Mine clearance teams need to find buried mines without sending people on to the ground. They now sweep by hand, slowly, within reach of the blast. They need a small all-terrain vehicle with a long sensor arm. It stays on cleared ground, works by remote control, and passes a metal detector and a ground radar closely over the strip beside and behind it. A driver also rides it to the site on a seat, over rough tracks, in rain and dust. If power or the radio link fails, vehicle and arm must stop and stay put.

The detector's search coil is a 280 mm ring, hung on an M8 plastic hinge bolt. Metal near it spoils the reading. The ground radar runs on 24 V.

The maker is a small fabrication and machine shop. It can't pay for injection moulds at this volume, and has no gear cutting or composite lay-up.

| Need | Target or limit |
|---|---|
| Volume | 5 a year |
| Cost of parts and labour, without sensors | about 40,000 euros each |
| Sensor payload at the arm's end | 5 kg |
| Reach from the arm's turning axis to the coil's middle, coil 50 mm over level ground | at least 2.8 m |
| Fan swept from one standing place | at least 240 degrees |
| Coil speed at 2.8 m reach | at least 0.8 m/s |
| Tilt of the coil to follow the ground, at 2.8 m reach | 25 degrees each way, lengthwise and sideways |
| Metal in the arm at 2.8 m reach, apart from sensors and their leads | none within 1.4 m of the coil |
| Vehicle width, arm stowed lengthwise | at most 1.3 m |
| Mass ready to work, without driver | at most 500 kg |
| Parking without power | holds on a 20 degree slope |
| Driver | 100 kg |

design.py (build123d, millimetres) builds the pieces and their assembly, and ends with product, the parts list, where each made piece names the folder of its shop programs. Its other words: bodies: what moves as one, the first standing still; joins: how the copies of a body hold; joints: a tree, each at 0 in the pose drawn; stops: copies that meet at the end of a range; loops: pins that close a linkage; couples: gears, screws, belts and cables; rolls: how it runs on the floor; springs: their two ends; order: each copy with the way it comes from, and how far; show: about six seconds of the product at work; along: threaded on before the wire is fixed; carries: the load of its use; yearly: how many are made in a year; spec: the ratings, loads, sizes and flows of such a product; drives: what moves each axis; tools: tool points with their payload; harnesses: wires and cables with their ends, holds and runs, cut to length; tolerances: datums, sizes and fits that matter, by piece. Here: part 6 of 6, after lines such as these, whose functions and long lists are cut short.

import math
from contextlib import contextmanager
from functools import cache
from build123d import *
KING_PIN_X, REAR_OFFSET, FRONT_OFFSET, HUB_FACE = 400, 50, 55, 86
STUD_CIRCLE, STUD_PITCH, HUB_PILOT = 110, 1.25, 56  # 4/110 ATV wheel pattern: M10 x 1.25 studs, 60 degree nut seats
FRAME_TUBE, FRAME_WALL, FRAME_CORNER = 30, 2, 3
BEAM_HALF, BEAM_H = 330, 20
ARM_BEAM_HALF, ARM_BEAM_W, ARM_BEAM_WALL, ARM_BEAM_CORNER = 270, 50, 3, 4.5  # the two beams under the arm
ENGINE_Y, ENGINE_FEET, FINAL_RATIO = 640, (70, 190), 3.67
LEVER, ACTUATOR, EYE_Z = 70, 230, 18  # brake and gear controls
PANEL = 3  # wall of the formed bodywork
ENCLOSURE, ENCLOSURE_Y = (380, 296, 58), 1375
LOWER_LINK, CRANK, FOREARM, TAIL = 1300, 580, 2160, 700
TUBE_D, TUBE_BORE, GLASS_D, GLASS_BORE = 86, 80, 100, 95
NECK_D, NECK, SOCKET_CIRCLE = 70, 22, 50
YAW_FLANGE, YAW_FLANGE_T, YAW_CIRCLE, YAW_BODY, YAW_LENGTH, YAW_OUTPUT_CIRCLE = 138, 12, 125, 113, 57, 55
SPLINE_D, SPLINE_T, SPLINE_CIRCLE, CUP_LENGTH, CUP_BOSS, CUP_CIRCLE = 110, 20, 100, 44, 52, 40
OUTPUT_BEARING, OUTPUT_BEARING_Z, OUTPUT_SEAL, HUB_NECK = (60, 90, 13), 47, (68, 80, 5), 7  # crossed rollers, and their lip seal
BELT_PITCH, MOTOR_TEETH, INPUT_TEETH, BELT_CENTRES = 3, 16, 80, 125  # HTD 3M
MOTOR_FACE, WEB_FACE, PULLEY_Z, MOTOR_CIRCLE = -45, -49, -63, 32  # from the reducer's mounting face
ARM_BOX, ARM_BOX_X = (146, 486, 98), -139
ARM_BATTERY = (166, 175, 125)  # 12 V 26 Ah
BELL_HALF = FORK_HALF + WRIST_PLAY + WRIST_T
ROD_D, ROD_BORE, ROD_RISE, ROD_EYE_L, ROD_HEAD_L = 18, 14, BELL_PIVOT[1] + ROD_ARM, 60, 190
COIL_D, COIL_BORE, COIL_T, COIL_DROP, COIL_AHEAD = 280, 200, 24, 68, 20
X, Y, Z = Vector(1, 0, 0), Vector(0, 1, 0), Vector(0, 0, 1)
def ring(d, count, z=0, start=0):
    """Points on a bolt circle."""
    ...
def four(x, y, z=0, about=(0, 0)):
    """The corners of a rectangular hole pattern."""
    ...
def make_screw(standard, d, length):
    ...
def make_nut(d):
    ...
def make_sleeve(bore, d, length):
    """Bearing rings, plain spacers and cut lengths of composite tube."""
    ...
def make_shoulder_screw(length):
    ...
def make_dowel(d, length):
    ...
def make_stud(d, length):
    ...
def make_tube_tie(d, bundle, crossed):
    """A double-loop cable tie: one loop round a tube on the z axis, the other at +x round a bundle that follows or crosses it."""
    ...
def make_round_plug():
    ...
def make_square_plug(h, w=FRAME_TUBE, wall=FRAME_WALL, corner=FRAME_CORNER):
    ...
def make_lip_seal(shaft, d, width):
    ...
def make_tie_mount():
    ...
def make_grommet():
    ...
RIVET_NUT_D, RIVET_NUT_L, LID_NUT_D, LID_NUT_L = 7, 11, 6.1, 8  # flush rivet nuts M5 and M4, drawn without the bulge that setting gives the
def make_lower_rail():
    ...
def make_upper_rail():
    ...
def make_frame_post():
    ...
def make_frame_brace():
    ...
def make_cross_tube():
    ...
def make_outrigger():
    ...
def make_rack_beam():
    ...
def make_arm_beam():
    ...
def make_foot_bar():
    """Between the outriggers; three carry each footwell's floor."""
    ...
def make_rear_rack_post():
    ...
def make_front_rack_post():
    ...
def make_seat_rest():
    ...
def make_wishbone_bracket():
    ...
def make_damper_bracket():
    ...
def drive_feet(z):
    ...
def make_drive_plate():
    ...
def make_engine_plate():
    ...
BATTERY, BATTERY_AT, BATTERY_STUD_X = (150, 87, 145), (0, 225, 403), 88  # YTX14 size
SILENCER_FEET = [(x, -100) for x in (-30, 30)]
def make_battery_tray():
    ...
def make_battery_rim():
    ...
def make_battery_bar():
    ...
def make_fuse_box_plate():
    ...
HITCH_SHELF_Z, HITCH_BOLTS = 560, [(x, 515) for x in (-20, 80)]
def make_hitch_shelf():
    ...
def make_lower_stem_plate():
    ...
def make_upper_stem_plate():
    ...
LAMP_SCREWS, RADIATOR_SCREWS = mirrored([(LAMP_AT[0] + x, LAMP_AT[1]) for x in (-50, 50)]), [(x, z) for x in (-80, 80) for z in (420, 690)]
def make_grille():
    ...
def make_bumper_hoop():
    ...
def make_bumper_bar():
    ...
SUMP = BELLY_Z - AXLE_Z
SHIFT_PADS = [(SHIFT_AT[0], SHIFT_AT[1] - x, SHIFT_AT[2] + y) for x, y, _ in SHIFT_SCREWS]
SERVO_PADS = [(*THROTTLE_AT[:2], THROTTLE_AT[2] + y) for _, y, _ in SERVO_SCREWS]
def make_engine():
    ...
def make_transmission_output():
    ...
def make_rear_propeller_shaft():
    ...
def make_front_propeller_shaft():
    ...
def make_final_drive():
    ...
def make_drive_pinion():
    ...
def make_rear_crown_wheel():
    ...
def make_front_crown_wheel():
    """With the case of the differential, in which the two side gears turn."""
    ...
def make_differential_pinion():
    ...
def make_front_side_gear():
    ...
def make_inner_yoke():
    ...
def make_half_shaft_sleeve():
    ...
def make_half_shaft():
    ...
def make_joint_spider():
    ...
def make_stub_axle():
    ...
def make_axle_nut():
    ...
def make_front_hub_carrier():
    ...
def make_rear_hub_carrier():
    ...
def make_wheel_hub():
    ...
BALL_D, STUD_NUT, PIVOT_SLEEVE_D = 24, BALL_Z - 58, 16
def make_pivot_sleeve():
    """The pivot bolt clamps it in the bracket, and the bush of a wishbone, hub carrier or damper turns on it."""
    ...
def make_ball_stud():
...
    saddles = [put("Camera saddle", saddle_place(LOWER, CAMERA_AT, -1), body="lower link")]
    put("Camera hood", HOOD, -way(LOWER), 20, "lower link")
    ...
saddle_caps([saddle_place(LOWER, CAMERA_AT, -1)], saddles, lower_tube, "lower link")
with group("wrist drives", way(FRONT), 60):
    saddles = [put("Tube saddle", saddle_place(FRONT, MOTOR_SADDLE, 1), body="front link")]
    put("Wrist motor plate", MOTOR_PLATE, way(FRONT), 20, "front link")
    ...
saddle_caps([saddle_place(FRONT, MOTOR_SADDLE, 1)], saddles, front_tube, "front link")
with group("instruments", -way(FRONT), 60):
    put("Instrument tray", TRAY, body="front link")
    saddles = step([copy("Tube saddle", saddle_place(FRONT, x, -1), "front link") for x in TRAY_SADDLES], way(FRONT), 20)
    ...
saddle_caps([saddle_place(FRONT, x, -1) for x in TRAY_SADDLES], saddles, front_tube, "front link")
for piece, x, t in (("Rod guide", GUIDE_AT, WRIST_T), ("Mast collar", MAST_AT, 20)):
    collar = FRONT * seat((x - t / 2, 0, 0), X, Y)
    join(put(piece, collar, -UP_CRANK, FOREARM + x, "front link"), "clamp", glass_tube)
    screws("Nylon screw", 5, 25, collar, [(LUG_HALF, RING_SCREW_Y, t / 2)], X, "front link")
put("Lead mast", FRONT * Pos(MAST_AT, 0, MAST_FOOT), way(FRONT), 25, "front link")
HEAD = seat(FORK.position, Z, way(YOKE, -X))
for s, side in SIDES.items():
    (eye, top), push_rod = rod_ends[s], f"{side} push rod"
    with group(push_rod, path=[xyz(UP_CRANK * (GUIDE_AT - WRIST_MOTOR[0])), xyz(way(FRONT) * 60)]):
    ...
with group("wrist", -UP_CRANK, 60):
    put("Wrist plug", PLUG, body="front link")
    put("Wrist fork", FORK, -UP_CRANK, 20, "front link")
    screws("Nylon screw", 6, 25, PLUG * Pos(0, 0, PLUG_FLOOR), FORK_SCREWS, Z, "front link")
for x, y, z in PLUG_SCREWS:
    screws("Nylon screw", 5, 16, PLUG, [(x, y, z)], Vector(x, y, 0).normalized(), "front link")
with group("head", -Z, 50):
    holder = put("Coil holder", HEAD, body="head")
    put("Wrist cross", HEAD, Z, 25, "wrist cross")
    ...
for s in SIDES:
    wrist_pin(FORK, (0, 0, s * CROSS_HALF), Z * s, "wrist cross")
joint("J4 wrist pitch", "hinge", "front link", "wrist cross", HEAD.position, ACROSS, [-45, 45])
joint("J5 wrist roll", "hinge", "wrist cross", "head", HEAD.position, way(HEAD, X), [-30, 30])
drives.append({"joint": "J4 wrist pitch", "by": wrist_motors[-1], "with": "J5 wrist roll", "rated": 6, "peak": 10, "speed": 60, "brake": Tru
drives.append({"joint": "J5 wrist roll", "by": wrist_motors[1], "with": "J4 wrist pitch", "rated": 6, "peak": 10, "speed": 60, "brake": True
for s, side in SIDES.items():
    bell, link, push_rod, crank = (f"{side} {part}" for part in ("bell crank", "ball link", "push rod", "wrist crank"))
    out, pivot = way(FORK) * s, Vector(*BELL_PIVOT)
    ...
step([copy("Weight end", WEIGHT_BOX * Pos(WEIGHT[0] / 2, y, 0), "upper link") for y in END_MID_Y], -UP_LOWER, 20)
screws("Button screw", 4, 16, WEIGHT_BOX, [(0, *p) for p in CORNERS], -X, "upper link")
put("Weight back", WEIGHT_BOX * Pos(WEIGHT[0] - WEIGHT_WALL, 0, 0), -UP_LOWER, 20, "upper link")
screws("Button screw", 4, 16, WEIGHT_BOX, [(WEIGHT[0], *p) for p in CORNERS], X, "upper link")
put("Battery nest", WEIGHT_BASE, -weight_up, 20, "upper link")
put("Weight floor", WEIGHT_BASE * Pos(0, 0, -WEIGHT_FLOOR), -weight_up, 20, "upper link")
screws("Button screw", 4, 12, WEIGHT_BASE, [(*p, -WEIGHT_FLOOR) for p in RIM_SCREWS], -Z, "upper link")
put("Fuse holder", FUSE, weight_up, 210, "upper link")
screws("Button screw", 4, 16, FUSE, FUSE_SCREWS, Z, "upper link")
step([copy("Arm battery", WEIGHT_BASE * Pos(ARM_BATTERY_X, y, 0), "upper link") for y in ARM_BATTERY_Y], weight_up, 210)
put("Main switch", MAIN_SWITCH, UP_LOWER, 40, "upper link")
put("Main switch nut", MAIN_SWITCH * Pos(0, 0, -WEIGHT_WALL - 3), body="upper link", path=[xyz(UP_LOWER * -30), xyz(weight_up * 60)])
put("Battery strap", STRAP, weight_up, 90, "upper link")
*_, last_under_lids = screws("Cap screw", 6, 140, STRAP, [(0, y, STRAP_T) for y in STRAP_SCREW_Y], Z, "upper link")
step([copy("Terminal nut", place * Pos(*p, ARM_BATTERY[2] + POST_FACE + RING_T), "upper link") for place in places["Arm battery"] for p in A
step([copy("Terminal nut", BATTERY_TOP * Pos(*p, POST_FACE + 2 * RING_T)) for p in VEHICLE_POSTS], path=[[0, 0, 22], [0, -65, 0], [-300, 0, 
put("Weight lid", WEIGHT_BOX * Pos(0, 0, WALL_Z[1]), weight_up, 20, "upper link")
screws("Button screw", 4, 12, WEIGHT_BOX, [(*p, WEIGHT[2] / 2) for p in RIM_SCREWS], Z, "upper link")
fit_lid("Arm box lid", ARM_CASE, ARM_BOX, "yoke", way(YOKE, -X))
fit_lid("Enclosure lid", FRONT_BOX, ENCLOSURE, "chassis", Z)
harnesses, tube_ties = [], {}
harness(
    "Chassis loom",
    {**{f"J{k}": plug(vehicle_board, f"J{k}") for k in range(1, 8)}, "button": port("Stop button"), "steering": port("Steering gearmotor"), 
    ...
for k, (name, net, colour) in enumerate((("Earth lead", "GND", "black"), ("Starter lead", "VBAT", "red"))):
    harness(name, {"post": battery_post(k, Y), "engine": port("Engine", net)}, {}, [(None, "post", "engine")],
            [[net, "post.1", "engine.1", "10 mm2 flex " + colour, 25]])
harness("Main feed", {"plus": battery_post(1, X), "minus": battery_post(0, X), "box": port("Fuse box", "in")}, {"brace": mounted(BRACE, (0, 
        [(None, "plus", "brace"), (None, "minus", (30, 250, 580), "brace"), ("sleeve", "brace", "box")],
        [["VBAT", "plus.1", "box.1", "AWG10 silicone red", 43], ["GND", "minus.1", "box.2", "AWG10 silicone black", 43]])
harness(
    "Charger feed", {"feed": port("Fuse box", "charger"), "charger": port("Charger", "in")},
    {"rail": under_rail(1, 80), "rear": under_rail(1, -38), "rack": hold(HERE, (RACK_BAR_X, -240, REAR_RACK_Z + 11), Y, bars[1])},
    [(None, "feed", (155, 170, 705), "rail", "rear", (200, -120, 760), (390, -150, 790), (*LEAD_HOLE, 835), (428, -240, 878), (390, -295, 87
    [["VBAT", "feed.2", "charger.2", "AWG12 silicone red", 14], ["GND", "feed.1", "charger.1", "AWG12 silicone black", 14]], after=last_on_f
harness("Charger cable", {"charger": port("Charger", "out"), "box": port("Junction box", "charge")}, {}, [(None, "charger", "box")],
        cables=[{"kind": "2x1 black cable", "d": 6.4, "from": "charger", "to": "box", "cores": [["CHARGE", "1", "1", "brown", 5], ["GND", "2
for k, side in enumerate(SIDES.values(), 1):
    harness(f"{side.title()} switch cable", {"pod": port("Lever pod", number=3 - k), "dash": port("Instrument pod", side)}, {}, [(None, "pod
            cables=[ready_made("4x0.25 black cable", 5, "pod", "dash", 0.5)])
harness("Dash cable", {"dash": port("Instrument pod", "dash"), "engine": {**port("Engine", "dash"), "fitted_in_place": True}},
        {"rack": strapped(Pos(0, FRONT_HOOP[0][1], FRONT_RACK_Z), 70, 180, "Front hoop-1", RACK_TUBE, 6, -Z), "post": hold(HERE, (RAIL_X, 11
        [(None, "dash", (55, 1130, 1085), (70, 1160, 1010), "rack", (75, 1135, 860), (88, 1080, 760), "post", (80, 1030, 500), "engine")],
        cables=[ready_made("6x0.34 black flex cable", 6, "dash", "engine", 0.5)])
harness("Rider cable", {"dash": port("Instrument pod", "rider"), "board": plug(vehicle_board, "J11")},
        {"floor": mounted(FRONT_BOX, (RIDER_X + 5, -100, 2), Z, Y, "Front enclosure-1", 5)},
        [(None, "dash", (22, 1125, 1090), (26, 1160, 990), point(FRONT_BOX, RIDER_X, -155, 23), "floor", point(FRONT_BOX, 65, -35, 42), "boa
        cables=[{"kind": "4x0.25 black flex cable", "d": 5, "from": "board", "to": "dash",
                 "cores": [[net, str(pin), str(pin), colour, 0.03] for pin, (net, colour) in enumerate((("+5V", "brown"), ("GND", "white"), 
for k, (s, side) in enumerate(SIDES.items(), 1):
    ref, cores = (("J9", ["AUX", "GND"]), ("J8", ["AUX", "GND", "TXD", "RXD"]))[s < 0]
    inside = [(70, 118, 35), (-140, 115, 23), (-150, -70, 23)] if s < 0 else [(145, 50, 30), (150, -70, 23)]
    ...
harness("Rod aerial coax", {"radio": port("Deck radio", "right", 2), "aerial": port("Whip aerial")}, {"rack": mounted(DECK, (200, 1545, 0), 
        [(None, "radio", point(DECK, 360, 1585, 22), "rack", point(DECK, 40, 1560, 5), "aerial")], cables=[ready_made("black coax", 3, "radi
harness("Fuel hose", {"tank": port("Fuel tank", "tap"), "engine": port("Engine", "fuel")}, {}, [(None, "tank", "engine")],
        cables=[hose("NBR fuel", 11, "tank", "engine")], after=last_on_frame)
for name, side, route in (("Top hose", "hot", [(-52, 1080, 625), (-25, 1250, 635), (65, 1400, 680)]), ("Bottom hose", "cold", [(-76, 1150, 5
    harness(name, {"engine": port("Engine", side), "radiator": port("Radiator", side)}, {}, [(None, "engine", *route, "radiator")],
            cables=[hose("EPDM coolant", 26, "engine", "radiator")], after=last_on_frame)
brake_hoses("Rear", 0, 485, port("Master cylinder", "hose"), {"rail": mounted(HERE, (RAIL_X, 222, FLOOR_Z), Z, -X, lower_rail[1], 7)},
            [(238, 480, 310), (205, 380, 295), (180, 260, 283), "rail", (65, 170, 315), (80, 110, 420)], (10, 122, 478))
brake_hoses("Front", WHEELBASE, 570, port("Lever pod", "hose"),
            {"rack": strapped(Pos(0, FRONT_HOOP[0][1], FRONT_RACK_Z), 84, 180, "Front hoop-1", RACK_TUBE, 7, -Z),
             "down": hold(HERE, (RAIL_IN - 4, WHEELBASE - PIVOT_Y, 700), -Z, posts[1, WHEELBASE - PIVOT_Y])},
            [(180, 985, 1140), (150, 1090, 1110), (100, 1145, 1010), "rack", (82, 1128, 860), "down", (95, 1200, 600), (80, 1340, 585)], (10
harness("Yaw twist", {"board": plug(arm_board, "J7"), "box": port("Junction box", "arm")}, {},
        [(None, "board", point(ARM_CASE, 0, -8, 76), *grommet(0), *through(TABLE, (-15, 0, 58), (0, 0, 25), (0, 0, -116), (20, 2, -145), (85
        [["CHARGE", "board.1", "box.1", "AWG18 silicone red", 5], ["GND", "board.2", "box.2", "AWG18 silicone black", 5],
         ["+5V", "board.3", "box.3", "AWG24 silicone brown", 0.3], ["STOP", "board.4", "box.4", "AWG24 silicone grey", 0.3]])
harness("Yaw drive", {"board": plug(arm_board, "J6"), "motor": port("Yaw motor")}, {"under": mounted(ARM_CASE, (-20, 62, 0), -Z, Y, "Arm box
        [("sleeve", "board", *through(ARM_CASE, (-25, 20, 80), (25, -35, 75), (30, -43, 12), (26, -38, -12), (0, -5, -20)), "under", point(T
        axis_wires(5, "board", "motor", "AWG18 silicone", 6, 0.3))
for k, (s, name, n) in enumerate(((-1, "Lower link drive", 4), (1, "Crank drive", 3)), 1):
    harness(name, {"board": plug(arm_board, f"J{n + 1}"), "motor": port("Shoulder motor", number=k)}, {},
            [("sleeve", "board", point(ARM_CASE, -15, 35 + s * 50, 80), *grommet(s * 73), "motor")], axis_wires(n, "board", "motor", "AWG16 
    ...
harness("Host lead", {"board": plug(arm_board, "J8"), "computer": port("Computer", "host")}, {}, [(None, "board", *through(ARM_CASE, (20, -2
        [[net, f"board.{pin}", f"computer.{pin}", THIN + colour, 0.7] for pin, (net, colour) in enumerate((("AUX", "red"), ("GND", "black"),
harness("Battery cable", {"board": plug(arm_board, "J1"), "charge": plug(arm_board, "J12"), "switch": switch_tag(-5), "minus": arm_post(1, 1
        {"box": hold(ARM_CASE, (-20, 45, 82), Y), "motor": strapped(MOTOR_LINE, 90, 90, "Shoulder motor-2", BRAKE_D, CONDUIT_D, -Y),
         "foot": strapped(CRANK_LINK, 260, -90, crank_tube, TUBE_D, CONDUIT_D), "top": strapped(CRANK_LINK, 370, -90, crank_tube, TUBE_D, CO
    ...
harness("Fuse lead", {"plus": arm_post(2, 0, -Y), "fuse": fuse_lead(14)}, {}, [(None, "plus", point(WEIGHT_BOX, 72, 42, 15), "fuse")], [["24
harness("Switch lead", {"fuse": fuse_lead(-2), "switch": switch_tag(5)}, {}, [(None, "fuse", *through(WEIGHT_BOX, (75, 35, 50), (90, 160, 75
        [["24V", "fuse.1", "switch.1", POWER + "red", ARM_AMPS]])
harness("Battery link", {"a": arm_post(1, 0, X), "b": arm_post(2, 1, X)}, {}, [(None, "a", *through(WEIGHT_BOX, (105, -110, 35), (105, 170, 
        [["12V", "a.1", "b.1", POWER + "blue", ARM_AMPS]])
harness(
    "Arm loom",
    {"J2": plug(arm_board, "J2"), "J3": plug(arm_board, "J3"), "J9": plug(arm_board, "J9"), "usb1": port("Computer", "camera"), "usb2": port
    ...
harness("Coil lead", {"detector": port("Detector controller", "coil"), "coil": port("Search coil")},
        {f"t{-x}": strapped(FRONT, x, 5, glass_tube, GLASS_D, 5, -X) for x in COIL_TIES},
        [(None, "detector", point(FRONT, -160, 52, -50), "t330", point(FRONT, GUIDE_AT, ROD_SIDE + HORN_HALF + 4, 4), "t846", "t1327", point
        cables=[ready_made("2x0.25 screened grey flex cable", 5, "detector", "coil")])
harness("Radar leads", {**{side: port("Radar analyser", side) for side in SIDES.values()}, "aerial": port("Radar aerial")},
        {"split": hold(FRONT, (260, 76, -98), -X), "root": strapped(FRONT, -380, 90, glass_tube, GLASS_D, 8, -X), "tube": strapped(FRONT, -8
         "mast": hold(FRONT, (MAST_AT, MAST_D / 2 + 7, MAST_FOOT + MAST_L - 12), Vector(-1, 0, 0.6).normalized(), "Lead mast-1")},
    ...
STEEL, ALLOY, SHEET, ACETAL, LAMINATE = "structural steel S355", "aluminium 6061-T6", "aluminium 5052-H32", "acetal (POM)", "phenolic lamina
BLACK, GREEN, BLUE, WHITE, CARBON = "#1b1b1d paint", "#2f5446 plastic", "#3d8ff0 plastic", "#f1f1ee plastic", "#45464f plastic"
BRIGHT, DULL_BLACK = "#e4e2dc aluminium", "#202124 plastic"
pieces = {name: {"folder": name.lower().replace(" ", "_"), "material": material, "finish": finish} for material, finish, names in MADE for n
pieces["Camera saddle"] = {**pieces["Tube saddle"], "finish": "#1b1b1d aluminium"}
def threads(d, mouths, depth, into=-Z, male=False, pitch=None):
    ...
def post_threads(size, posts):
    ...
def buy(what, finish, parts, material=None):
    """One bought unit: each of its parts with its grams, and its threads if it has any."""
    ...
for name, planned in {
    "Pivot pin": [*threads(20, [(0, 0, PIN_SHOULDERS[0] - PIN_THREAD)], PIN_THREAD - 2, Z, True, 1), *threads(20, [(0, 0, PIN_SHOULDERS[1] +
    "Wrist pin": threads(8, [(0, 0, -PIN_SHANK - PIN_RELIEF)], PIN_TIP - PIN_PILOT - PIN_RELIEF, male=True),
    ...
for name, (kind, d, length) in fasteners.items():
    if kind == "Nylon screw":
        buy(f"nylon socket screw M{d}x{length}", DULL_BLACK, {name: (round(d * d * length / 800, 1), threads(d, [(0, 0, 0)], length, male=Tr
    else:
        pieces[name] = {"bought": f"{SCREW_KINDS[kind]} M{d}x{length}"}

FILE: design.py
for name, what in {"Lock nut M10": "ISO7040 M10", "Lock nut M8": "ISO7040 M8", "Lock nut M6": "ISO7040 M6", "Terminal nut": "ISO7040 M5",
                   "Set screw": "ISO4026 M4x16", "Crank screw": "ISO4026 M5x8", "Aerial stud": "ROD M8x20", "Battery stud": "ROD M6x170",
                   "Dowel": "ISO2338 6x20", "Standoff 8": "STANDOFF M3x8", "Standoff 25": "STANDOFF M3x25", "Pivot bearing inner ring": "BEARING 6005", "Pivot bearing outer ring": "BEARING 6005",
                   "Shaft bearing inner ring": "BEARING 6804", "Shaft bearing outer ring": "BEARING 6804"}.items():
    pieces[name] = {"bought": what}
for d, length in ((5, RIVET_NUT_L), (4, LID_NUT_L)):
    buy(f"flush rivet nut M{d}", "zinc steel", {f"Rivet nut M{d}": (length / 7, threads(d, [(0, 0, 0)], length, Z))})
for name, (length, width, _) in (("Arm box lid gasket", ARM_BOX), ("Enclosure lid gasket", ENCLOSURE)):
    buy(f"self-adhesive EPDM foam tape 9 x 3, {2 * (length + width)} long", "black rubber", {name: (5,)}, "foam")
buy("nylon nut M8", WHITE, {"Nylon nut": (1, threads(8, [(0, 0, 0)], 9, Z))}, "PA6")
buy("shaft locknut GUK M20x1 with nylon insert", "zinc steel", {"Pin locknut": (26, threads(20, [(0, 0, 0)], PIN_NUT_H, Z, pitch=1))})
buy("ATV wheel nut M10x1.25, 60 degree seat", "zinc steel", {"Wheel nut": (18, threads(10, [(0, 0, -3)], 16, Z, pitch=STUD_PITCH))})
buy("circlip DIN 471 20x1.2", "blackened steel", {"Circlip": (1.3,)}, "spring steel")
pieces["Circlip"]["flexible"] = True
for name, size, grams in (("Output seal", OUTPUT_SEAL, 10), ("Cable tube seal", TUBE_SEAL, 2)):
    buy("shaft seal DIN 3760 A {}x{}x{}".format(*size), "black rubber", {name: (grams,)}, "rubber NBR")
buy("polyurethane buffer 30 x 30, 90 Shore A, with M8 stud", "black rubber", {"Buffer": (38, threads(8, [(0, 0, 0)], BUFFER_STUD, male=True))}, "TPU")
for name, size in (("Sleeve shim", SLEEVE_SHIM), ("Flange shim", FLANGE_SHIM)):
    buy("laminated peel shim {} x {} x {}".format(*size), "stainless steel", {name: (2,)}, "stainless steel 304")
for name, d in (("Key hole plug", KEY_HOLE), ("Shaft plug", SHAFT_BORE)):
    buy(f"push-in blanking plug {d}", WHITE, {name: (round(d * d / 200, 1),)}, "LDPE")
buy("axle lock nut M16x1.5, staked", "blackened steel", {"Axle nut": (55, threads(16, [(0, 0, 0)], 14, Z, pitch=1.5))})
buy("shoulder screw ISO 7379 8x12", "blackened steel", {"Shoulder screw": (12, threads(6, [(0, 0, -12)], 9, male=True))})
for name, (d, *_) in tube_ties.items():
    buy("double-loop nylon cable tie 4.8 x 390", WHITE if d == GLASS_D else DULL_BLACK, {name: (2,)}, "PA6")
    pieces[name]["flexible"] = True
for size in ("25", "30x20", "30x30", "50x20"):
    buy(f"ribbed tube plug {size}", DULL_BLACK, {f"Tube plug {size}": (5,)}, "LDPE")
buy("self-adhesive cable tie mount 19 x 19", DULL_BLACK, {"Tie mount": (1,)}, "PA6")
buy("rubber membrane grommet 25/21", "black rubber", {"Grommet": (3,)}, "rubber EPDM")
buy("closed rubber grommet 50, recessed", "black rubber", {"Fender well": (15,)}, "rubber EPDM")
buy("rubber grommet 22/18", "black rubber", {"Tube grommet": (2,)}, "rubber EPDM")

buy("petrol motor, 660 cm3 four-stroke engine of 30 kW, with belt transmission, starter and 12 V 300 W alternator", "#2a2a2c paint", {
    "Engine": (76000, threads(10, four(*ENGINE_FEET, SUMP), 22, Z), threads(6, SHIFT_PADS, 14, X),
               threads(4, SERVO_PADS, 10, X)),
    "Transmission output": (3200,), "Shift lever": (220, threads(6, [(0, LEVER, EYE_Z)], 12)), "Throttle spindle": (15,)})
buy("bevel gearbox reducer 3.67:1, ATV final drive", "aluminium", {"Final drive": (6500, threads(8, drive_feet(SUMP), 20, Z)), "Drive pinion": (700,),
                                                          "Rear crown wheel": (2400,), "Front crown wheel": (2000,), "Front side gear": (450,),
                                                          "Differential pinion": (75,)})
buy("ATV rear propeller shaft", BLACK, {"Rear propeller shaft": (1400,)})
buy("ATV front propeller shaft", BLACK, {"Front propeller shaft": (1400,)})
buy("ATV half shaft with two universal joints and sliding spline", BLACK, {
    "Inner yoke": (240,), "Joint spider": (110,), "Half shaft sleeve": (590,), "Half shaft": (590,), "Stub axle": (390, threads(16, [(100, 0, 0)], 18, X, True, 1.5))})
buy("ATV hub carrier with wheel bearing, hub and disc brake", "#55565a paint", {
    "Front hub carrier": (2800,), "Rear hub carrier": (2500,),
    "Wheel hub": (2100, threads(10, [(HUB_FACE, y, z) for y, z, _ in ring(STUD_CIRCLE, 4, start=45)], 20, X, True, STUD_PITCH))})
buy("ATV wishbone set with bushes, pivot sleeves and front ball joints", BLACK, {
    "Front lower wishbone": (1500,), "Front upper wishbone": (1500,), "Rear lower wishbone": (1600,), "Rear upper wishbone": (1600,),
    "Pivot sleeve": (34,), "Ball stud": (90, threads(10, [(0, 0, 2 - STUD_NUT)], 15, male=True))})
buy("ATV shock absorber with spring seats, 318 mm between eyes", BLACK, {"Damper": (950,), "Damper rod": (400,), "Damper collar": (100,)})
buy("ATV tie rod with two ball joints", "zinc steel", {"Tie rod": (350,), "Rod end ball": (35,)})
for end, size, tyre_grams in (("Rear", "25x10-12", 9500), ("Front", "25x8-12", 7800)):
    buy(f"ATV wheel 4/110 with tyre {size}", "#d9dadc aluminium", {end + " rim": (3600,)})
    buy(f"ATV wheel 4/110 with tyre {size}", "black rubber", {end + " tyre": (tyre_grams,)}, "rubber NR")
buy("brake master cylinder with pedal", "#55565a paint", {"Master cylinder": (550, threads(6, [(*p, -5) for p in CYLINDER_SCREWS], 14)),
                                                          "Brake pedal": (380, threads(6, [(0, LEVER, EYE_Z)], 12))})
buy("ATV fuel tank with vacuum tap", DULL_BLACK, {
    "Fuel tank": (2200, threads(36, [(0, FILLER_Y, TANK_TOP + PANEL)], NECK_TOP - TANK_TOP - PANEL, Z, True, 3), threads(5, TANK_POSTS, 12), threads(5, SHIELD_SCREWS, 10, Z))})
buy("vented fuel cap", DULL_BLACK, {"Fuel cap": (60, threads(36, [(0, 0, 0)], NECK_TOP - CAP_Z, Z, pitch=3))})
buy("flat gasket 26 x 36 x 2.5", "black rubber", {"Cap gasket": (2,)}, "rubber NBR")
buy("ATV radiator with thermoswitch and fan 12 V 80 W", BLACK, {"Radiator": (3400, threads(6, [(x, 0, z) for x, z in RADIATOR_SCREWS], 14, -Y))})
buy("ATV silencer, double-walled, with lagged header and tail pipe", "#38332f paint", {"Silencer": (6000, threads(8, [(*p, HITCH_SHELF_Z) for p in SILENCER_FEET], 18, Z))})
buy("starter battery 12 V 14 Ah", DULL_BLACK, {"Vehicle battery": (4600, post_threads(BATTERY, VEHICLE_POSTS))})
buy("ATV seat, vinyl on foam, with seat switch that opens under a driver", "#4b4d57 plastic", {"Seat": (3850, threads(6, SEAT_SCREWS, 14, Z))})
buy("headlamp 12 V 30 W", "#d8dde0 plastic", {"Headlamp": (450, threads(6, [(x, 0, 0) for x in (-50, 50)], 14, Y))})
buy("tail lamp 12 V 5 W", "#c8170f plastic", {"Tail lamp": (120, threads(4, TAIL_LAMP_SCREWS, 12, Z))})
buy("one-piece shaft clamp collar 22 x 42 x 15", "blackened steel", {"Stem collar": (110,)})
buy("handlebar grip 22 mm", "black rubber", {"Grip": (70,)}, "rubber EPDM")
buy("handlebar clamp with switches, Hall thumb lever and hand brake", DULL_BLACK, {"Lever pod": (480,)})
buy("ATV speedometer pod", DULL_BLACK, {"Instrument pod": (600,)})

# drives
buy("worm gear motor 12 V 90 W, 60 N m, hollow shaft, with potentiometer", "#3a3b3e paint", {"Steering gearmotor": (3300, threads(6, four(32, 32), 14)), "Steering output": (300,)})
buy("linear actuator 12 V 30 W, 500 N, 50 mm stroke, with potentiometer", "#77797d paint", {"Actuator body": (850,), "Actuator rod": (150,)})
buy("ball screw linear actuator 12 V 30 W, 500 N, 50 mm stroke, back-drivable, with potentiometer and power-on holding magnet", "#77797d paint", {"Brake actuator": (1000,), "Brake rod": (170,)})
buy("servo gear motor 12 V 8 W, 3 N m, with potentiometer", DULL_BLACK, {"Throttle servo": (150,), "Servo output": (10,)})
buy("strain wave reducer CSG-32-160-2UH, size 32, 160:1, with crossed-roller bearing and lip seal, wave generator bored to order", "steel", {
    "Yaw reducer": (1700,), "Yaw flexspline": (1200, threads(10, ring(YAW_OUTPUT_CIRCLE, 8, YAW_LENGTH), 16)), "Yaw wave generator": (300,)})
buy("strain wave reducer CSG-32-160-2A, component set of size 32, 160:1, wave generator bored to order", "steel", {
    "Shoulder reducer": (450,), "Shoulder flexspline": (200, threads(8, ring(CUP_CIRCLE, 8, CUP_LENGTH), 16)), "Shoulder wave generator": (240,)})
buy("crossed-roller bearing RB6013, 60 x 90 x 13", "steel", {"Output bearing inner ring": (130,), "Output bearing outer ring": (170,)})
MOTOR_THREADS = threads(4, ring(MOTOR_CIRCLE, 4), 8, Z)
buy("DC servo motor 50 mm, 24 V 200 W, 0.405 N m, suppressed, with multi-turn absolute SSI encoder and spring-applied brake 0.6 N m", "#b9bcc0 aluminium", {"Shoulder motor": (1050, MOTOR_THREADS), "Shoulder rotor": (300,)})
buy("DC servo motor 40 mm, 24 V 150 W, 0.177 N m, suppressed, with multi-turn absolute SSI encoder and spring-applied brake 0.32 N m", "#b9bcc0 aluminium", {"Yaw motor": (480, MOTOR_THREADS), "Yaw rotor": (130,)})
buy(f"toothed pulley HTD 3M, {INPUT_TEETH} teeth", "aluminium", {"Input pulley": (130, threads(4, [(SHAFT_FLAT, 0, 6)], 24, X))})
buy(f"toothed pulley HTD 3M, {MOTOR_TEETH} teeth", "aluminium", {"Motor pulley": (4,)})
buy("toothed belt HTD 402-3M-9, 3 mm pitch", "black rubber", {"Toothed belt": (9,)}, "rubber CR")
buy("right-angle planetary gear motor 24 V 20 W, 200:1, 3 N m, with absolute SSI encoder and spring-applied brake 0.02 N m", BRIGHT, {
    "Wrist gearmotor": (440, threads(4, [(x, -16, 0) for x in GEAR_SCREW_X], 8, Y)), "Wrist output": (20,)})

buy("all-plastic double ball link", "#2f7fd6 plastic", {"Ball link": (4,), "Link ball": (2,)}, ACETAL)

# composite tubes, bought cut to length
CARBON_TUBES = {"Lower tube": LOWER_LINK - HUB_START - DRUM_START, "Crank tube": CRANK - HUB_START - DRUM_START, "Upper tube": LOWER_LINK - 2 * DRUM_START,
                "Tail tube": TAIL - DRUM_START - NECK, "Front tube": CRANK - 2 * DRUM_START}
for name, length in CARBON_TUBES.items():
    buy(f"carbon-fibre tube 86x80, {length} long", CARBON, {name: (round(1.2 * length),)}, "carbon fibre")
buy(f"glass-fibre tube 100x95, {GLASS_END - GLASS_START} long", "#231f1e plastic", {"Glass tube": (2500,)}, "glass fibre")
buy(f"pultruded glass-fibre tube {ROD_D}x{ROD_BORE}, {ROD_LENGTH} long", "#ece8d2 plastic", {"Push rod": (460,)}, "glass fibre")

# electrics and sensors; buttons and switches are drawn without their travel
buy("sealed lead-acid battery 12 V 26 Ah", "#3b3c40 plastic", {"Arm battery": (8400, post_threads(ARM_BATTERY, ARM_POSTS))})
buy("sealed fuse box with battery switch 12 V 100 A, fuses of 30, 20 and 10 A and earth bus", DULL_BLACK, {"Fuse box": (260,)})
buy("battery isolator switch 22 mm, 24 V 50 A, IP67, with its nut", "stainless steel", {
    "Main switch": (45, threads(22, [(0, 0, 0)], 18, male=True, pitch=1)), "Main switch nut": (5, threads(22, [(0, 0, 0)], 3, Z, pitch=1))})
buy("two-way fuse holder with fuses of 30 A and 7.5 A", DULL_BLACK, {"Fuse holder": (45,)})
buy("DC-DC charger 12 V to 27.6 V, 150 W", "#f3f3f0 paint", {"Charger": (600,)})
buy("junction box with power socket", BRIGHT, {"Junction box": (110,)})
buy("fanless computer 24 V 15 W with radio modem", "#77797d paint", {"Computer": (600, threads(4, COMPUTER_SCREWS, 8, Z))})
buy("weatherproof radio 12 V 3 W", "#f3f3f0 paint", {"Deck radio": (550, threads(4, MODEM_SCREWS, 10, Z))})
buy("modem aerial 2.4 GHz", BLUE, {"Modem aerial": (90, threads(8, [(0, 0, 0)], 16, Z))})
buy("wireless LAN rod aerial", WHITE, {"Whip aerial": (320, threads(8, [(0, 0, 0)], 16, Z))})
buy("emergency stop button in a box, 3 NC", DULL_BLACK, {"Stop button": (140, threads(4, [(x, 0, 0) for x in (-15, 15)], 10, Z))})
buy("USB stereo camera 1024x768, 5 V 2.5 W", BLACK, {
    "Stereo camera": (380, *(threads(4, [(x, s * (HOOD_HALF - 2), 0) for x in (-13, 13)], 8, Y * -s) for s in SIDES))})
buy("metal detector controller, 3 W", "#4a4d3c plastic", {"Detector controller": (1100, threads(4, DETECTOR_SCREWS, 10))})
buy("radar network analyser, 12 W", "#b4b5c0 paint", {"Radar analyser": (1500, threads(4, ANALYSER_SCREWS, 10))})
buy("metal detector search coil 280 mm", "#dcdedc plastic", {"Search coil": (550,)})
buy("radar aerial pair", "#dca468 plastic", {
    "Radar aerial": (260, *(threads(5, [(x, s * BELL_HALF, z) for x, z in RADAR_SCREWS], 12, Y * -s) for s in SIDES))})

show = [
    {"move": {"J2 lower link": 12, "J3 crank": -14, "J4 wrist pitch": -14, "gear selector": 15, "throttle": 40, "roll": 250}, "seconds": 1.4},
    {"move": {"throttle": 0, "roll": 500, "J1 yaw": -22}, "seconds": 1.2},
    {"move": {"brake": 20, "gear selector": 0, "steering": 20, "J2 lower link": 0, "J3 crank": 0, "J4 wrist pitch": 0}, "seconds": 1},
    {"move": {"J1 yaw": 35, "J5 wrist roll": 12, "steering": 0}, "seconds": 2},
    {"move": {"J2 lower link": 17, "J3 crank": 12, "J4 wrist pitch": 12, "J5 wrist roll": -12}, "seconds": 1},
    {"move": {"J1 yaw": 0, "J5 wrist roll": 0}, "seconds": 1.4},
]

if __name__ == "__main__":

    def copies(name, shape):
        return [Part(shape.wrapped.Moved(place.wrapped)) for place in places[name]]

    assembly = Compound(children=[
        *copies("Engine plate", make_engine_plate()),  # Engine plate
        *copies("Lower rail", make_lower_rail()),  # Lower rail
        *copies("Drive plate", make_drive_plate()),  # Drive plate
        *copies("Frame post", make_frame_post()),  # Frame post
        *copies("Frame brace", make_frame_brace()),  # Frame brace
        *copies("Upper rail", make_upper_rail()),  # Upper rail
        *copies("Cross tube", make_cross_tube()),  # Cross tube
        *copies("Lamp tab", make_lamp_tab()),  # Lamp tab
        *copies("Hitch shelf", make_hitch_shelf()),  # Hitch shelf
        *copies("Battery tray", make_battery_tray()),  # Battery tray
        *copies("Battery rim", make_battery_rim()),  # Battery rim
        *copies("Lower stem plate", make_lower_stem_plate()),  # Lower stem plate
        *copies("Lock pin", make_lock_pin()),  # Lock pin
        *copies("Upper stem plate", make_upper_stem_plate()),  # Upper stem plate
        *copies("Arm beam", make_arm_beam()),  # Arm beam
        *copies("Rear rack post", make_rear_rack_post()),  # Rear rack post
        *copies("Rack beam", make_rack_beam()),  # Rack beam
        *copies("Front rack post", make_front_rack_post()),  # Front rack post
        *copies("Fuse box plate", make_fuse_box_plate()),  # Fuse box plate
        *copies("Seat rest", make_seat_rest()),  # Seat rest
        *copies("Outrigger", make_outrigger()),  # Outrigger
        *copies("Foot bar", make_foot_bar()),  # Foot bar
        *copies("Wishbone bracket", make_wishbone_bracket()),  # Wishbone bracket
        *copies("Damper bracket", make_damper_bracket()),  # Damper bracket
        *copies("Grille", make_grille()),  # Grille
        *copies("Bumper hoop", make_bumper_hoop()),  # Bumper hoop
        *copies("Bumper bar", make_bumper_bar()),  # Bumper bar
        *copies("Rivet nut M5", make_sleeve(5, RIVET_NUT_D, RIVET_NUT_L)),  # Rivet nut M5
        *copies("Tube plug 50x20", make_square_plug(BEAM_H, ARM_BEAM_W, ARM_BEAM_WALL, ARM_BEAM_CORNER)),  # Tube plug 50x20
        *copies("Tube plug 30x20", make_square_plug(BEAM_H)),  # Tube plug 30x20
        *copies("Tube plug 25", make_round_plug()),  # Tube plug 25
        *copies("Tube plug 30x30", make_square_plug(FRAME_TUBE)),  # Tube plug 30x30
        *copies("Steering gearmotor", make_steering_gearmotor()),  # Steering gearmotor
        *copies("Steering output", make_steering_output()),  # Steering output
        *copies("Cap screw M6x16", make_screw("ISO4762", 6, 16)),  # Cap screw M6x16
        *copies("Engine", make_engine()),  # Engine
        *copies("Transmission output", make_transmission_output()),  # Transmission output
        *copies("Shift lever", make_shift_lever()),  # Shift lever
        *copies("Throttle spindle", make_throttle_spindle()),  # Throttle spindle
        *copies("Throttle servo", make_throttle_servo()),  # Throttle servo
        *copies("Servo output", make_servo_output()),  # Servo output
        *copies("Cap screw M4x12", make_screw("ISO4762", 4, 12)),  # Cap screw M4x12
        *copies("Shift bracket", make_shift_bracket()),  # Shift bracket
        *copies("Actuator post", make_actuator_post()),  # Actuator post
        *copies("Button screw M6x12", make_screw("ISO7380", 6, 12)),  # Button screw M6x12
        *copies("Cap screw M6x20", make_screw("ISO4762", 6, 20)),  # Cap screw M6x20
        *copies("Hex bolt M10x25", make_screw("ISO4017", 10, 25)),  # Hex bolt M10x25
        *copies("Actuator body", make_actuator_body()),  # Actuator body
        *copies("Actuator rod", make_actuator_rod()),  # Actuator rod
        *copies("Shoulder screw", make_shoulder_screw(12)),  # Shoulder screw
        *copies("Rear propeller shaft", make_rear_propeller_shaft()),  # Rear propeller shaft
        *copies("Front propeller shaft", make_front_propeller_shaft()),  # Front propeller shaft
        *copies("Final drive", make_final_drive()),  # Final drive
        *copies("Drive pinion", make_drive_pinion()),  # Drive pinion
        *copies("Rear crown wheel", make_rear_crown_wheel()),  # Rear crown wheel
        *copies("Front crown wheel", make_front_crown_wheel()),  # Front crown wheel
        *copies("Differential pinion", make_differential_pinion()),  # Differential pinion
        *copies("Front side gear", make_front_side_gear()),  # Front side gear
        *copies("Hex bolt M8x25", make_screw("ISO4017", 8, 25)),  # Hex bolt M8x25
        *copies("Silencer", make_silencer()),  # Silencer
        *copies("Hex bolt M8x20", make_screw("ISO4017", 8, 20)),  # Hex bolt M8x20
        *copies("Vehicle battery", make_vehicle_battery()),  # Vehicle battery
        *copies("Battery bar", make_battery_bar()),  # Battery bar
        *copies("Battery stud", make_stud(6, 170)),  # Battery stud
        *copies("Lock nut M6", make_nut(6)),  # Lock nut M6
        *copies("Fuse box", make_fuse_box()),  # Fuse box
        *copies("Cap screw M5x12", make_screw("ISO4762", 5, 12)),  # Cap screw M5x12
        *copies("Radiator", make_radiator()),  # Radiator
        *copies("Headlamp", make_headlamp()),  # Headlamp
        *copies("Tail lamp", make_tail_lamp()),  # Tail lamp
        *copies("Button screw M4x10", make_screw("ISO7380", 4, 10)),  # Button screw M4x10
        *copies("Stem bush", make_stem_bush()),  # Stem bush
        *copies("Fuel tank", make_fuel_tank()),  # Fuel tank
        *copies("Heat shield", make_heat_shield()),  # Heat shield
        *copies("Button screw M5x10", make_screw("ISO7380", 5, 10)),  # Button screw M5x10
        *copies("Cap screw M5x16", make_screw("ISO4762", 5, 16)),  # Cap screw M5x16
        *copies("Footwell", make_footwell()),  # Footwell
        *copies("Button screw M5x12", make_screw("ISO7380", 5, 12)),  # Button screw M5x12
        *copies("Brake bracket", make_brake_bracket()),  # Brake bracket
        *copies("Master cylinder", make_master_cylinder()),  # Master cylinder
        *copies("Brake pedal", make_brake_pedal()),  # Brake pedal
        *copies("Brake actuator", make_brake_actuator()),  # Brake actuator
        *copies("Brake rod", make_brake_rod()),  # Brake rod
        *copies("Brake spring", make_brake_spring()),  # Brake spring
        *copies("Spring seat", make_spring_seat()),  # Spring seat
        *copies("Cover spacer", make_cover_spacer()),  # Cover spacer
        *copies("Left side cover", make_left_side_cover()),  # Left side cover
        *copies("Cap screw M5x65", make_screw("ISO4762", 5, 65)),  # Cap screw M5x65
        *copies("Right side cover", make_right_side_cover()),  # Right side cover
        *copies("Front fender", make_front_fender()),  # Front fender
        *copies("Fender well", make_fender_well()),  # Fender well
        *copies("Tank cover", make_tank_cover()),  # Tank cover
        *copies("Fuel cap", make_fuel_cap()),  # Fuel cap
        *copies("Cap gasket", make_cap_gasket()),  # Cap gasket
        *copies("Rear fender", make_rear_fender()),  # Rear fender
        *copies("Seat", make_seat()),  # Seat
        *copies("Pitman arm", make_pitman_arm()),  # Pitman arm
        *copies("Stem collar", make_stem_collar()),  # Stem collar
        *copies("Steering stem", make_steering_stem()),  # Steering stem
        *copies("Cap screw M6x50", make_screw("ISO4762", 6, 50)),  # Cap screw M6x50
        *copies("Cap screw M6x40", make_screw("ISO4762", 6, 40)),  # Cap screw M6x40
        *copies("Tie rod", make_tie_rod()),  # Tie rod
        *copies("Rod end ball", make_rod_end_ball()),  # Rod end ball
        *copies("Cap screw M10x60", make_screw("ISO4762", 10, 60)),  # Cap screw M10x60
        *copies("Lock nut M10", make_nut(10)),  # Lock nut M10
        *copies("Rear hub carrier", make_rear_hub_carrier()),  # Rear hub carrier
        *copies("Wheel hub", make_wheel_hub()),  # Wheel hub
        *copies("Rear lower wishbone", make_rear_lower_wishbone()),  # Rear lower wishbone
        *copies("Pivot sleeve", make_pivot_sleeve()),  # Pivot sleeve
        *copies("Hex bolt M10x55", make_screw("ISO4017", 10, 55)),  # Hex bolt M10x55
        *copies("Rear upper wishbone", make_rear_upper_wishbone()),  # Rear upper wishbone
        *copies("Inner yoke", make_inner_yoke()),  # Inner yoke
        *copies("Joint spider", make_joint_spider()),  # Joint spider
        *copies("Half shaft sleeve", make_half_shaft_sleeve()),  # Half shaft sleeve
        *copies("Half shaft", make_half_shaft()),  # Half shaft
        *copies("Stub axle", make_stub_axle()),  # Stub axle
        *copies("Axle nut", make_axle_nut()),  # Axle nut
        *copies("Damper", make_damper()),  # Damper
        *copies("Damper rod", make_damper_rod()),  # Damper rod
        *copies("Rear suspension spring", make_rear_suspension_spring()),  # Rear suspension spring
        *copies("Damper collar", make_damper_collar()),  # Damper collar
        *copies("Front hub carrier", make_front_hub_carrier()),  # Front hub carrier
        *copies("Front lower wishbone", make_front_lower_wishbone()),  # Front lower wishbone
        *copies("Ball stud", make_ball_stud()),  # Ball stud
        *copies("Front upper wishbone", make_front_upper_wishbone()),  # Front upper wishbone
        *copies("Front suspension spring", make_front_suspension_spring()),  # Front suspension spring
        *copies("Stem head", make_stem_head()),  # Stem head
        *copies("Cap screw M6x60", make_screw("ISO4762", 6, 60)),  # Cap screw M6x60
        *copies("Handlebar", make_handlebar()),  # Handlebar
        *copies("Handlebar clamp", make_handlebar_clamp()),  # Handlebar clamp
        *copies("Instrument pod", make_instrument_pod()),  # Instrument pod
        *copies("Cap screw M6x35", make_screw("ISO4762", 6, 35)),  # Cap screw M6x35
        *copies("Lever pod", make_lever_pod()),  # Lever pod
        *copies("Grip", make_grip()),  # Grip
        *copies("Rear tyre", make_rear_tyre()),  # Rear tyre
        *copies("Rear rim", make_rear_rim()),  # Rear rim
        *copies("Wheel nut", make_wheel_nut()),  # Wheel nut
        *copies("Front tyre", make_front_tyre()),  # Front tyre
        *copies("Front rim", make_front_rim()),  # Front rim
        *copies("Hitch bracket", make_hitch_bracket()),  # Hitch bracket
        *copies("Hitch fitting", make_hitch_fitting()),  # Hitch fitting
        *copies("Cap screw M10x30", make_screw("ISO4762", 10, 30)),  # Cap screw M10x30
        *copies("Hex bolt M8x30", make_screw("ISO4017", 8, 30)),  # Hex bolt M8x30
        *copies("Lock nut M8", make_nut(8)),  # Lock nut M8
        *copies("Rear rack spacer", make_rear_rack_spacer()),  # Rear rack spacer
        *copies("Rack spacer", make_rack_spacer()),  # Rack spacer
        *copies("Rear hoop", make_rear_hoop()),  # Rear hoop
        *copies("Rack bearer", make_rack_bearer()),  # Rack bearer
        *copies("Rack bar", make_rack_bar()),  # Rack bar
        *copies("Cup plate", make_cup_plate()),  # Cup plate
        *copies("Bottle cup", make_bottle_cup()),  # Bottle cup
        *copies("Rear rack strap", make_rear_rack_strap()),  # Rear rack strap
        *copies("Grab rail", make_grab_rail()),  # Grab rail
        *copies("Front hoop", make_front_hoop()),  # Front hoop
        *copies("Front rack strap", make_front_rack_strap()),  # Front rack strap
        *copies("Aerial boom", make_aerial_boom()),  # Aerial boom
        *copies("Deck spacer", make_deck_spacer()),  # Deck spacer
        *copies("Front deck", make_front_deck()),  # Front deck
        *copies("Modem aerial", make_modem_aerial()),  # Modem aerial
        *copies("Cap screw M8x16", make_screw("ISO4762", 8, 16)),  # Cap screw M8x16
        *copies("Deck radio", make_deck_radio()),  # Deck radio
        *copies("Stop button", make_stop_button()),  # Stop button
        *copies("Whip aerial", make_whip_aerial()),  # Whip aerial
        *copies("Hex bolt M8x55", make_screw("ISO4017", 8, 55)),  # Hex bolt M8x55
        *copies("Front enclosure", make_front_enclosure()),  # Front enclosure
        *copies("Rivet nut M4", make_sleeve(4, LID_NUT_D, LID_NUT_L)),  # Rivet nut M4
        *copies("Standoff 8", make_sleeve(3, 4.2, 8)),  # Standoff 8
        *copies("Controller board", make_controller_board()),  # Controller board
        *copies("Cap screw M3x6", make_screw("ISO4762", 3, 6)),  # Cap screw M3x6
        *copies("Grommet", make_grommet()),  # Grommet
        *copies("Yaw housing", make_yaw_housing()),  # Yaw housing
        *copies("Input shaft", make_input_shaft()),  # Input shaft
        *copies("Shaft bearing inner ring", make_sleeve(20, 23.8, 7)),  # Shaft bearing inner ring
        *copies("Shaft bearing outer ring", make_sleeve(23.9, 32, 7)),  # Shaft bearing outer ring
        *copies("Shaft spacer", make_shaft_spacer()),  # Shaft spacer
        *copies("Bearing retainer", make_bearing_retainer()),  # Bearing retainer
        *copies("Generator spacer", make_generator_spacer()),  # Generator spacer
        *copies("Yaw wave generator", make_wave_generator()),  # Yaw wave generator
        *copies("Circlip", make_circlip()),  # Circlip
        *copies("Yaw reducer", make_yaw_reducer()),  # Yaw reducer
        *copies("Yaw flexspline", make_yaw_flexspline()),  # Yaw flexspline
        *copies("Cap screw M6x25", make_screw("ISO4762", 6, 25)),  # Cap screw M6x25
        *copies("Turntable", make_turntable()),  # Turntable
        *copies("Dowel", make_dowel(DOWEL, 20)),  # Dowel
        *copies("Motor plate", make_motor_plate()),  # Motor plate
        *copies("Button screw M4x12", make_screw("ISO7380", 4, 12)),  # Button screw M4x12
        *copies("Yaw motor", make_yaw_motor()),  # Yaw motor
        *copies("Yaw rotor", make_yaw_rotor()),  # Yaw rotor
        *copies("Motor pulley", make_motor_pulley()),  # Motor pulley
        *copies("Input pulley", make_input_pulley()),  # Input pulley
        *copies("Set screw", make_set_screw()),  # Set screw
        *copies("Toothed belt", make_toothed_belt()),  # Toothed belt
        *copies("Yaw dog", make_yaw_dog()),  # Yaw dog
        *copies("Cap screw M10x35", make_screw("ISO4762", 10, 35)),  # Cap screw M10x35
        *copies("Belt cover", make_belt_cover()),  # Belt cover
        *copies("Cable tube seal", make_lip_seal(*TUBE_SEAL)),  # Cable tube seal
        *copies("Belt lid", make_belt_lid()),  # Belt lid
        *copies("Cap screw M4x30", make_screw("ISO4762", 4, 30)),  # Cap screw M4x30
        *copies("Shoulder housing", make_shoulder_housing()),  # Shoulder housing
        *copies("Shoulder wave generator", make_wave_generator()),  # Shoulder wave generator
        *copies("Shoulder reducer", make_shoulder_reducer()),  # Shoulder reducer
        *copies("Shoulder flexspline", make_shoulder_flexspline()),  # Shoulder flexspline
        *copies("Output flange", make_output_flange()),  # Output flange
        *copies("Output sleeve", make_output_sleeve()),  # Output sleeve
        *copies("Flange shim", make_shim(*FLANGE_SHIM)),  # Flange shim
        *copies("Sleeve shim", make_shim(*SLEEVE_SHIM)),  # Sleeve shim
        *copies("Output bearing inner ring", make_output_bearing_inner_ring()),  # Output bearing inner ring
        *copies("Output bearing outer ring", make_output_bearing_outer_ring()),  # Output bearing outer ring
        *copies("Output cap", make_output_cap()),  # Output cap
        *copies("Output seal", make_lip_seal(*OUTPUT_SEAL)),  # Output seal
        *copies("Cap screw M5x70", make_screw("ISO4762", 5, 70)),  # Cap screw M5x70
        *copies("Shoulder motor", make_shoulder_motor()),  # Shoulder motor
        *copies("Shoulder rotor", make_shoulder_rotor()),  # Shoulder rotor
        *copies("Shaft plug", make_blanking_plug(SHAFT_BORE)),  # Shaft plug
        *copies("Key hole plug", make_blanking_plug(KEY_HOLE)),  # Key hole plug

        *copies("Shoulder cover", make_shoulder_cover()),  # Shoulder cover
        *copies("Link hub", make_link_hub()),  # Link hub
        *copies("Tube end", make_tube_end()),  # Tube end
        *copies("Lower tube", make_sleeve(TUBE_BORE, TUBE_D, CARBON_TUBES["Lower tube"])),  # Lower tube
        *copies("Tube ferrule", make_tube_ferrule()),  # Tube ferrule
        *copies("Ferrule clamp", make_ferrule_clamp()),  # Ferrule clamp
        *copies("Cap screw M4x16", make_screw("ISO4762", 4, 16)),  # Cap screw M4x16
        *copies("Pin drum", make_pin_drum()),  # Pin drum
        *copies("Pivot pin", make_pivot_pin()),  # Pivot pin
        *copies("Pin locknut", make_pin_locknut()),  # Pin locknut
        *copies("Drum cap", make_drum_cap()),  # Drum cap
        *copies("Cap screw M8x40", make_screw("ISO4762", 8, 40)),  # Cap screw M8x40
        *copies("Aerial stud", make_stud(8, 20)),  # Aerial stud
        *copies("Cap screw M8x25", make_screw("ISO4762", 8, 25)),  # Cap screw M8x25
        *copies("Crank tube", make_sleeve(TUBE_BORE, TUBE_D, CARBON_TUBES["Crank tube"])),  # Crank tube
        *copies("Base plate", make_base_plate()),  # Base plate
        *copies("Cable tube", make_cable_tube()),  # Cable tube
        *copies("Stop block", make_stop_block()),  # Stop block
        *copies("Buffer", make_buffer()),  # Buffer
        *copies("Cap screw M10x25", make_screw("ISO4762", 10, 25)),  # Cap screw M10x25
        *copies("Cap screw M8x20", make_screw("ISO4762", 8, 20)),  # Cap screw M8x20
        *copies("Charger", make_charger()),  # Charger
        *copies("Junction box", make_junction_box()),  # Junction box
        *copies("Arm box", make_arm_box()),  # Arm box
        *copies("Standoff 25", make_sleeve(3, 4.2, 25)),  # Standoff 25
        *copies("Computer", make_computer()),  # Computer
        *copies("Button screw M4x8", make_screw("ISO7380", 4, 8)),  # Button screw M4x8
        *copies("Bearing drum", make_bearing_drum()),  # Bearing drum
        *copies("Pivot bearing inner ring", make_sleeve(25, 32, 12)),  # Pivot bearing inner ring
        *copies("Pivot bearing outer ring", make_sleeve(32.1, 47, 12)),  # Pivot bearing outer ring
        *copies("Bearing spacer", make_bearing_spacer()),  # Bearing spacer
        *copies("Inner spacer", make_inner_spacer()),  # Inner spacer
        *copies("Upper tube", make_sleeve(TUBE_BORE, TUBE_D, CARBON_TUBES["Upper tube"])),  # Upper tube
        *copies("Tail tube", make_tail_tube()),  # Tail tube
        *copies("Tube grommet", make_tube_grommet()),  # Tube grommet
        *copies("Weight front", make_weight_front()),  # Weight front
        *copies("Front tube", make_sleeve(TUBE_BORE, TUBE_D, CARBON_TUBES["Front tube"])),  # Front tube
        *copies("End drum", make_end_drum()),  # End drum
        *copies("Forearm adapter", make_forearm_adapter()),  # Forearm adapter
        *copies("Glass tube", make_glass_tube()),  # Glass tube
        *copies("Camera saddle", make_tube_saddle()),  # Camera saddle
        *copies("Camera hood", make_camera_hood()),  # Camera hood
        *copies("Stereo camera", make_stereo_camera()),  # Stereo camera
        *copies("Saddle cap", make_saddle_cap()),  # Saddle cap
        *copies("Tube saddle", make_tube_saddle()),  # Tube saddle
        *copies("Wrist motor plate", make_wrist_motor_plate()),  # Wrist motor plate
        *copies("Wrist gearmotor", make_wrist_gearmotor()),  # Wrist gearmotor
        *copies("Wrist output", make_wrist_output()),  # Wrist output
        *copies("Wrist crank", make_wrist_crank()),  # Wrist crank
        *copies("Crank screw", make_crank_screw()),  # Crank screw
        *copies("Instrument tray", make_instrument_tray()),  # Instrument tray
        *copies("Detector controller", make_detector_controller()),  # Detector controller
        *copies("Radar analyser", make_radar_analyser()),  # Radar analyser
        *copies("Rod guide", make_rod_guide()),  # Rod guide
        *copies("Nylon screw M5x25", make_screw("ISO4762", 5, 25)),  # Nylon screw M5x25
        *copies("Mast collar", make_mast_collar()),  # Mast collar
        *copies("Lead mast", make_lead_mast()),  # Lead mast
        *copies("Push rod", make_sleeve(ROD_BORE, ROD_D, ROD_LENGTH)),  # Push rod
        *copies("Rod ferrule", make_rod_ferrule()),  # Rod ferrule
        *copies("Rod head", make_rod_head()),  # Rod head
        *copies("Rod eye", make_rod_eye()),  # Rod eye
        *copies("Wrist pin", make_wrist_pin()),  # Wrist pin
        *copies("Wrist plug", make_wrist_plug()),  # Wrist plug
        *copies("Wrist fork", make_wrist_fork()),  # Wrist fork
        *copies("Nylon screw M6x25", make_screw("ISO4762", 6, 25)),  # Nylon screw M6x25
        *copies("Nylon screw M5x16", make_screw("ISO4762", 5, 16)),  # Nylon screw M5x16
        *copies("Coil holder", make_coil_holder()),  # Coil holder
        *copies("Wrist cross", make_wrist_cross()),  # Wrist cross
        *copies("Search coil", make_search_coil()),  # Search coil
        *copies("Nylon screw M8x110", make_screw("ISO4762", 8, 110)),  # Nylon screw M8x110
        *copies("Nylon nut", make_nut(8)),  # Nylon nut
        *copies("Radar cheek", make_radar_cheek()),  # Radar cheek
        *copies("Radar aerial", make_radar_aerial()),  # Radar aerial
        *copies("Radar bar", make_radar_bar()),  # Radar bar
        *copies("Left bell crank", make_left_bell_crank()),  # Left bell crank
        *copies("Ball link", make_ball_link()),  # Ball link
        *copies("Link ball", make_link_ball()),  # Link ball
        *copies("Nylon screw M4x30", make_screw("ISO4762", 4, 30)),  # Nylon screw M4x30
        *copies("Right bell crank", make_right_bell_crank()),  # Right bell crank
        *copies("Weight end", make_weight_end()),  # Weight end
        *copies("Button screw M4x16", make_screw("ISO7380", 4, 16)),  # Button screw M4x16
        *copies("Weight back", make_weight_back()),  # Weight back
        *copies("Battery nest", make_battery_nest()),  # Battery nest
        *copies("Weight floor", make_weight_floor()),  # Weight floor
        *copies("Fuse holder", make_fuse_holder()),  # Fuse holder
        *copies("Arm battery", make_arm_battery()),  # Arm battery
        *copies("Main switch", make_main_switch()),  # Main switch
        *copies("Main switch nut", make_main_switch_nut()),  # Main switch nut
        *copies("Battery strap", make_battery_strap()),  # Battery strap
        *copies("Cap screw M6x140", make_screw("ISO4762", 6, 140)),  # Cap screw M6x140
        *copies("Terminal nut", make_nut(5)),  # Terminal nut
        *copies("Weight lid", make_weight_lid()),  # Weight lid
        *copies("Arm box lid", make_arm_box_lid()),  # Arm box lid
        *copies("Arm box lid gasket", make_arm_box_lid_gasket()),  # Arm box lid gasket
        *copies("Enclosure lid", make_enclosure_lid()),  # Enclosure lid
        *copies("Enclosure lid gasket", make_enclosure_lid_gasket()),  # Enclosure lid gasket
        *copies("Tie mount", make_tie_mount()),  # Tie mount
        *copies("Swivel tie 20x6", make_tube_tie(20, 6, True)),  # Swivel tie 20x6
        *copies("Swivel tie 20x7", make_tube_tie(20, 7, True)),  # Swivel tie 20x7
        *copies("Swivel tie 50x4", make_tube_tie(50, 4, True)),  # Swivel tie 50x4
        *copies("Swivel tie 46x16", make_tube_tie(46, 16, True)),  # Swivel tie 46x16
        *copies("Tube tie 86x16", make_tube_tie(86, 16, False)),  # Tube tie 86x16
        *copies("Swivel tie 46x10", make_tube_tie(46, 10, True)),  # Swivel tie 46x10
        *copies("Tube tie 86x10", make_tube_tie(86, 10, False)),  # Tube tie 86x10
        *copies("Tube tie 86x9", make_tube_tie(86, 9, False)),  # Tube tie 86x9
        *copies("Tube tie 100x5", make_tube_tie(100, 5, False)),  # Tube tie 100x5
        *copies("Tube tie 100x8", make_tube_tie(100, 8, False)),  # Tube tie 100x8
    ])

product = {
    "name": "Demining robot: ATV with a counterweighted pantograph sensor arm",
    "yearly": 5,
    "pieces": pieces,
    "bodies": bodies,
    "joins": joins,
    "joints": joints,
    "stops": stops,
    "loops": loops,
    "couples": couples,
    "springs": springs,
    "drives": drives,
    "tools": [{"on": coil, "at": xyz(point(HEAD, COIL_AHEAD, 0, -COIL_DROP - 12)), "payload_kg": 5}],
    "rolls": {"along": [0, 1, 0], "wheels": [[axle, *names] for axle, names in tyres.items()]},
    "tolerances": {"together": [["Shoulder housing", "Turntable"]]},
    "harnesses": harnesses,
    "order": order,
    "show": show,
    "carries": [{"on": ["Seat-1"], "newtons": 1000}, {"on": ["Footwell-1"], "newtons": 1000}],
    "spec": {"grams": 395000, "volts": 24, "use": "vehicle, outdoor"},  # the arm's volts; the vehicle has 12
}
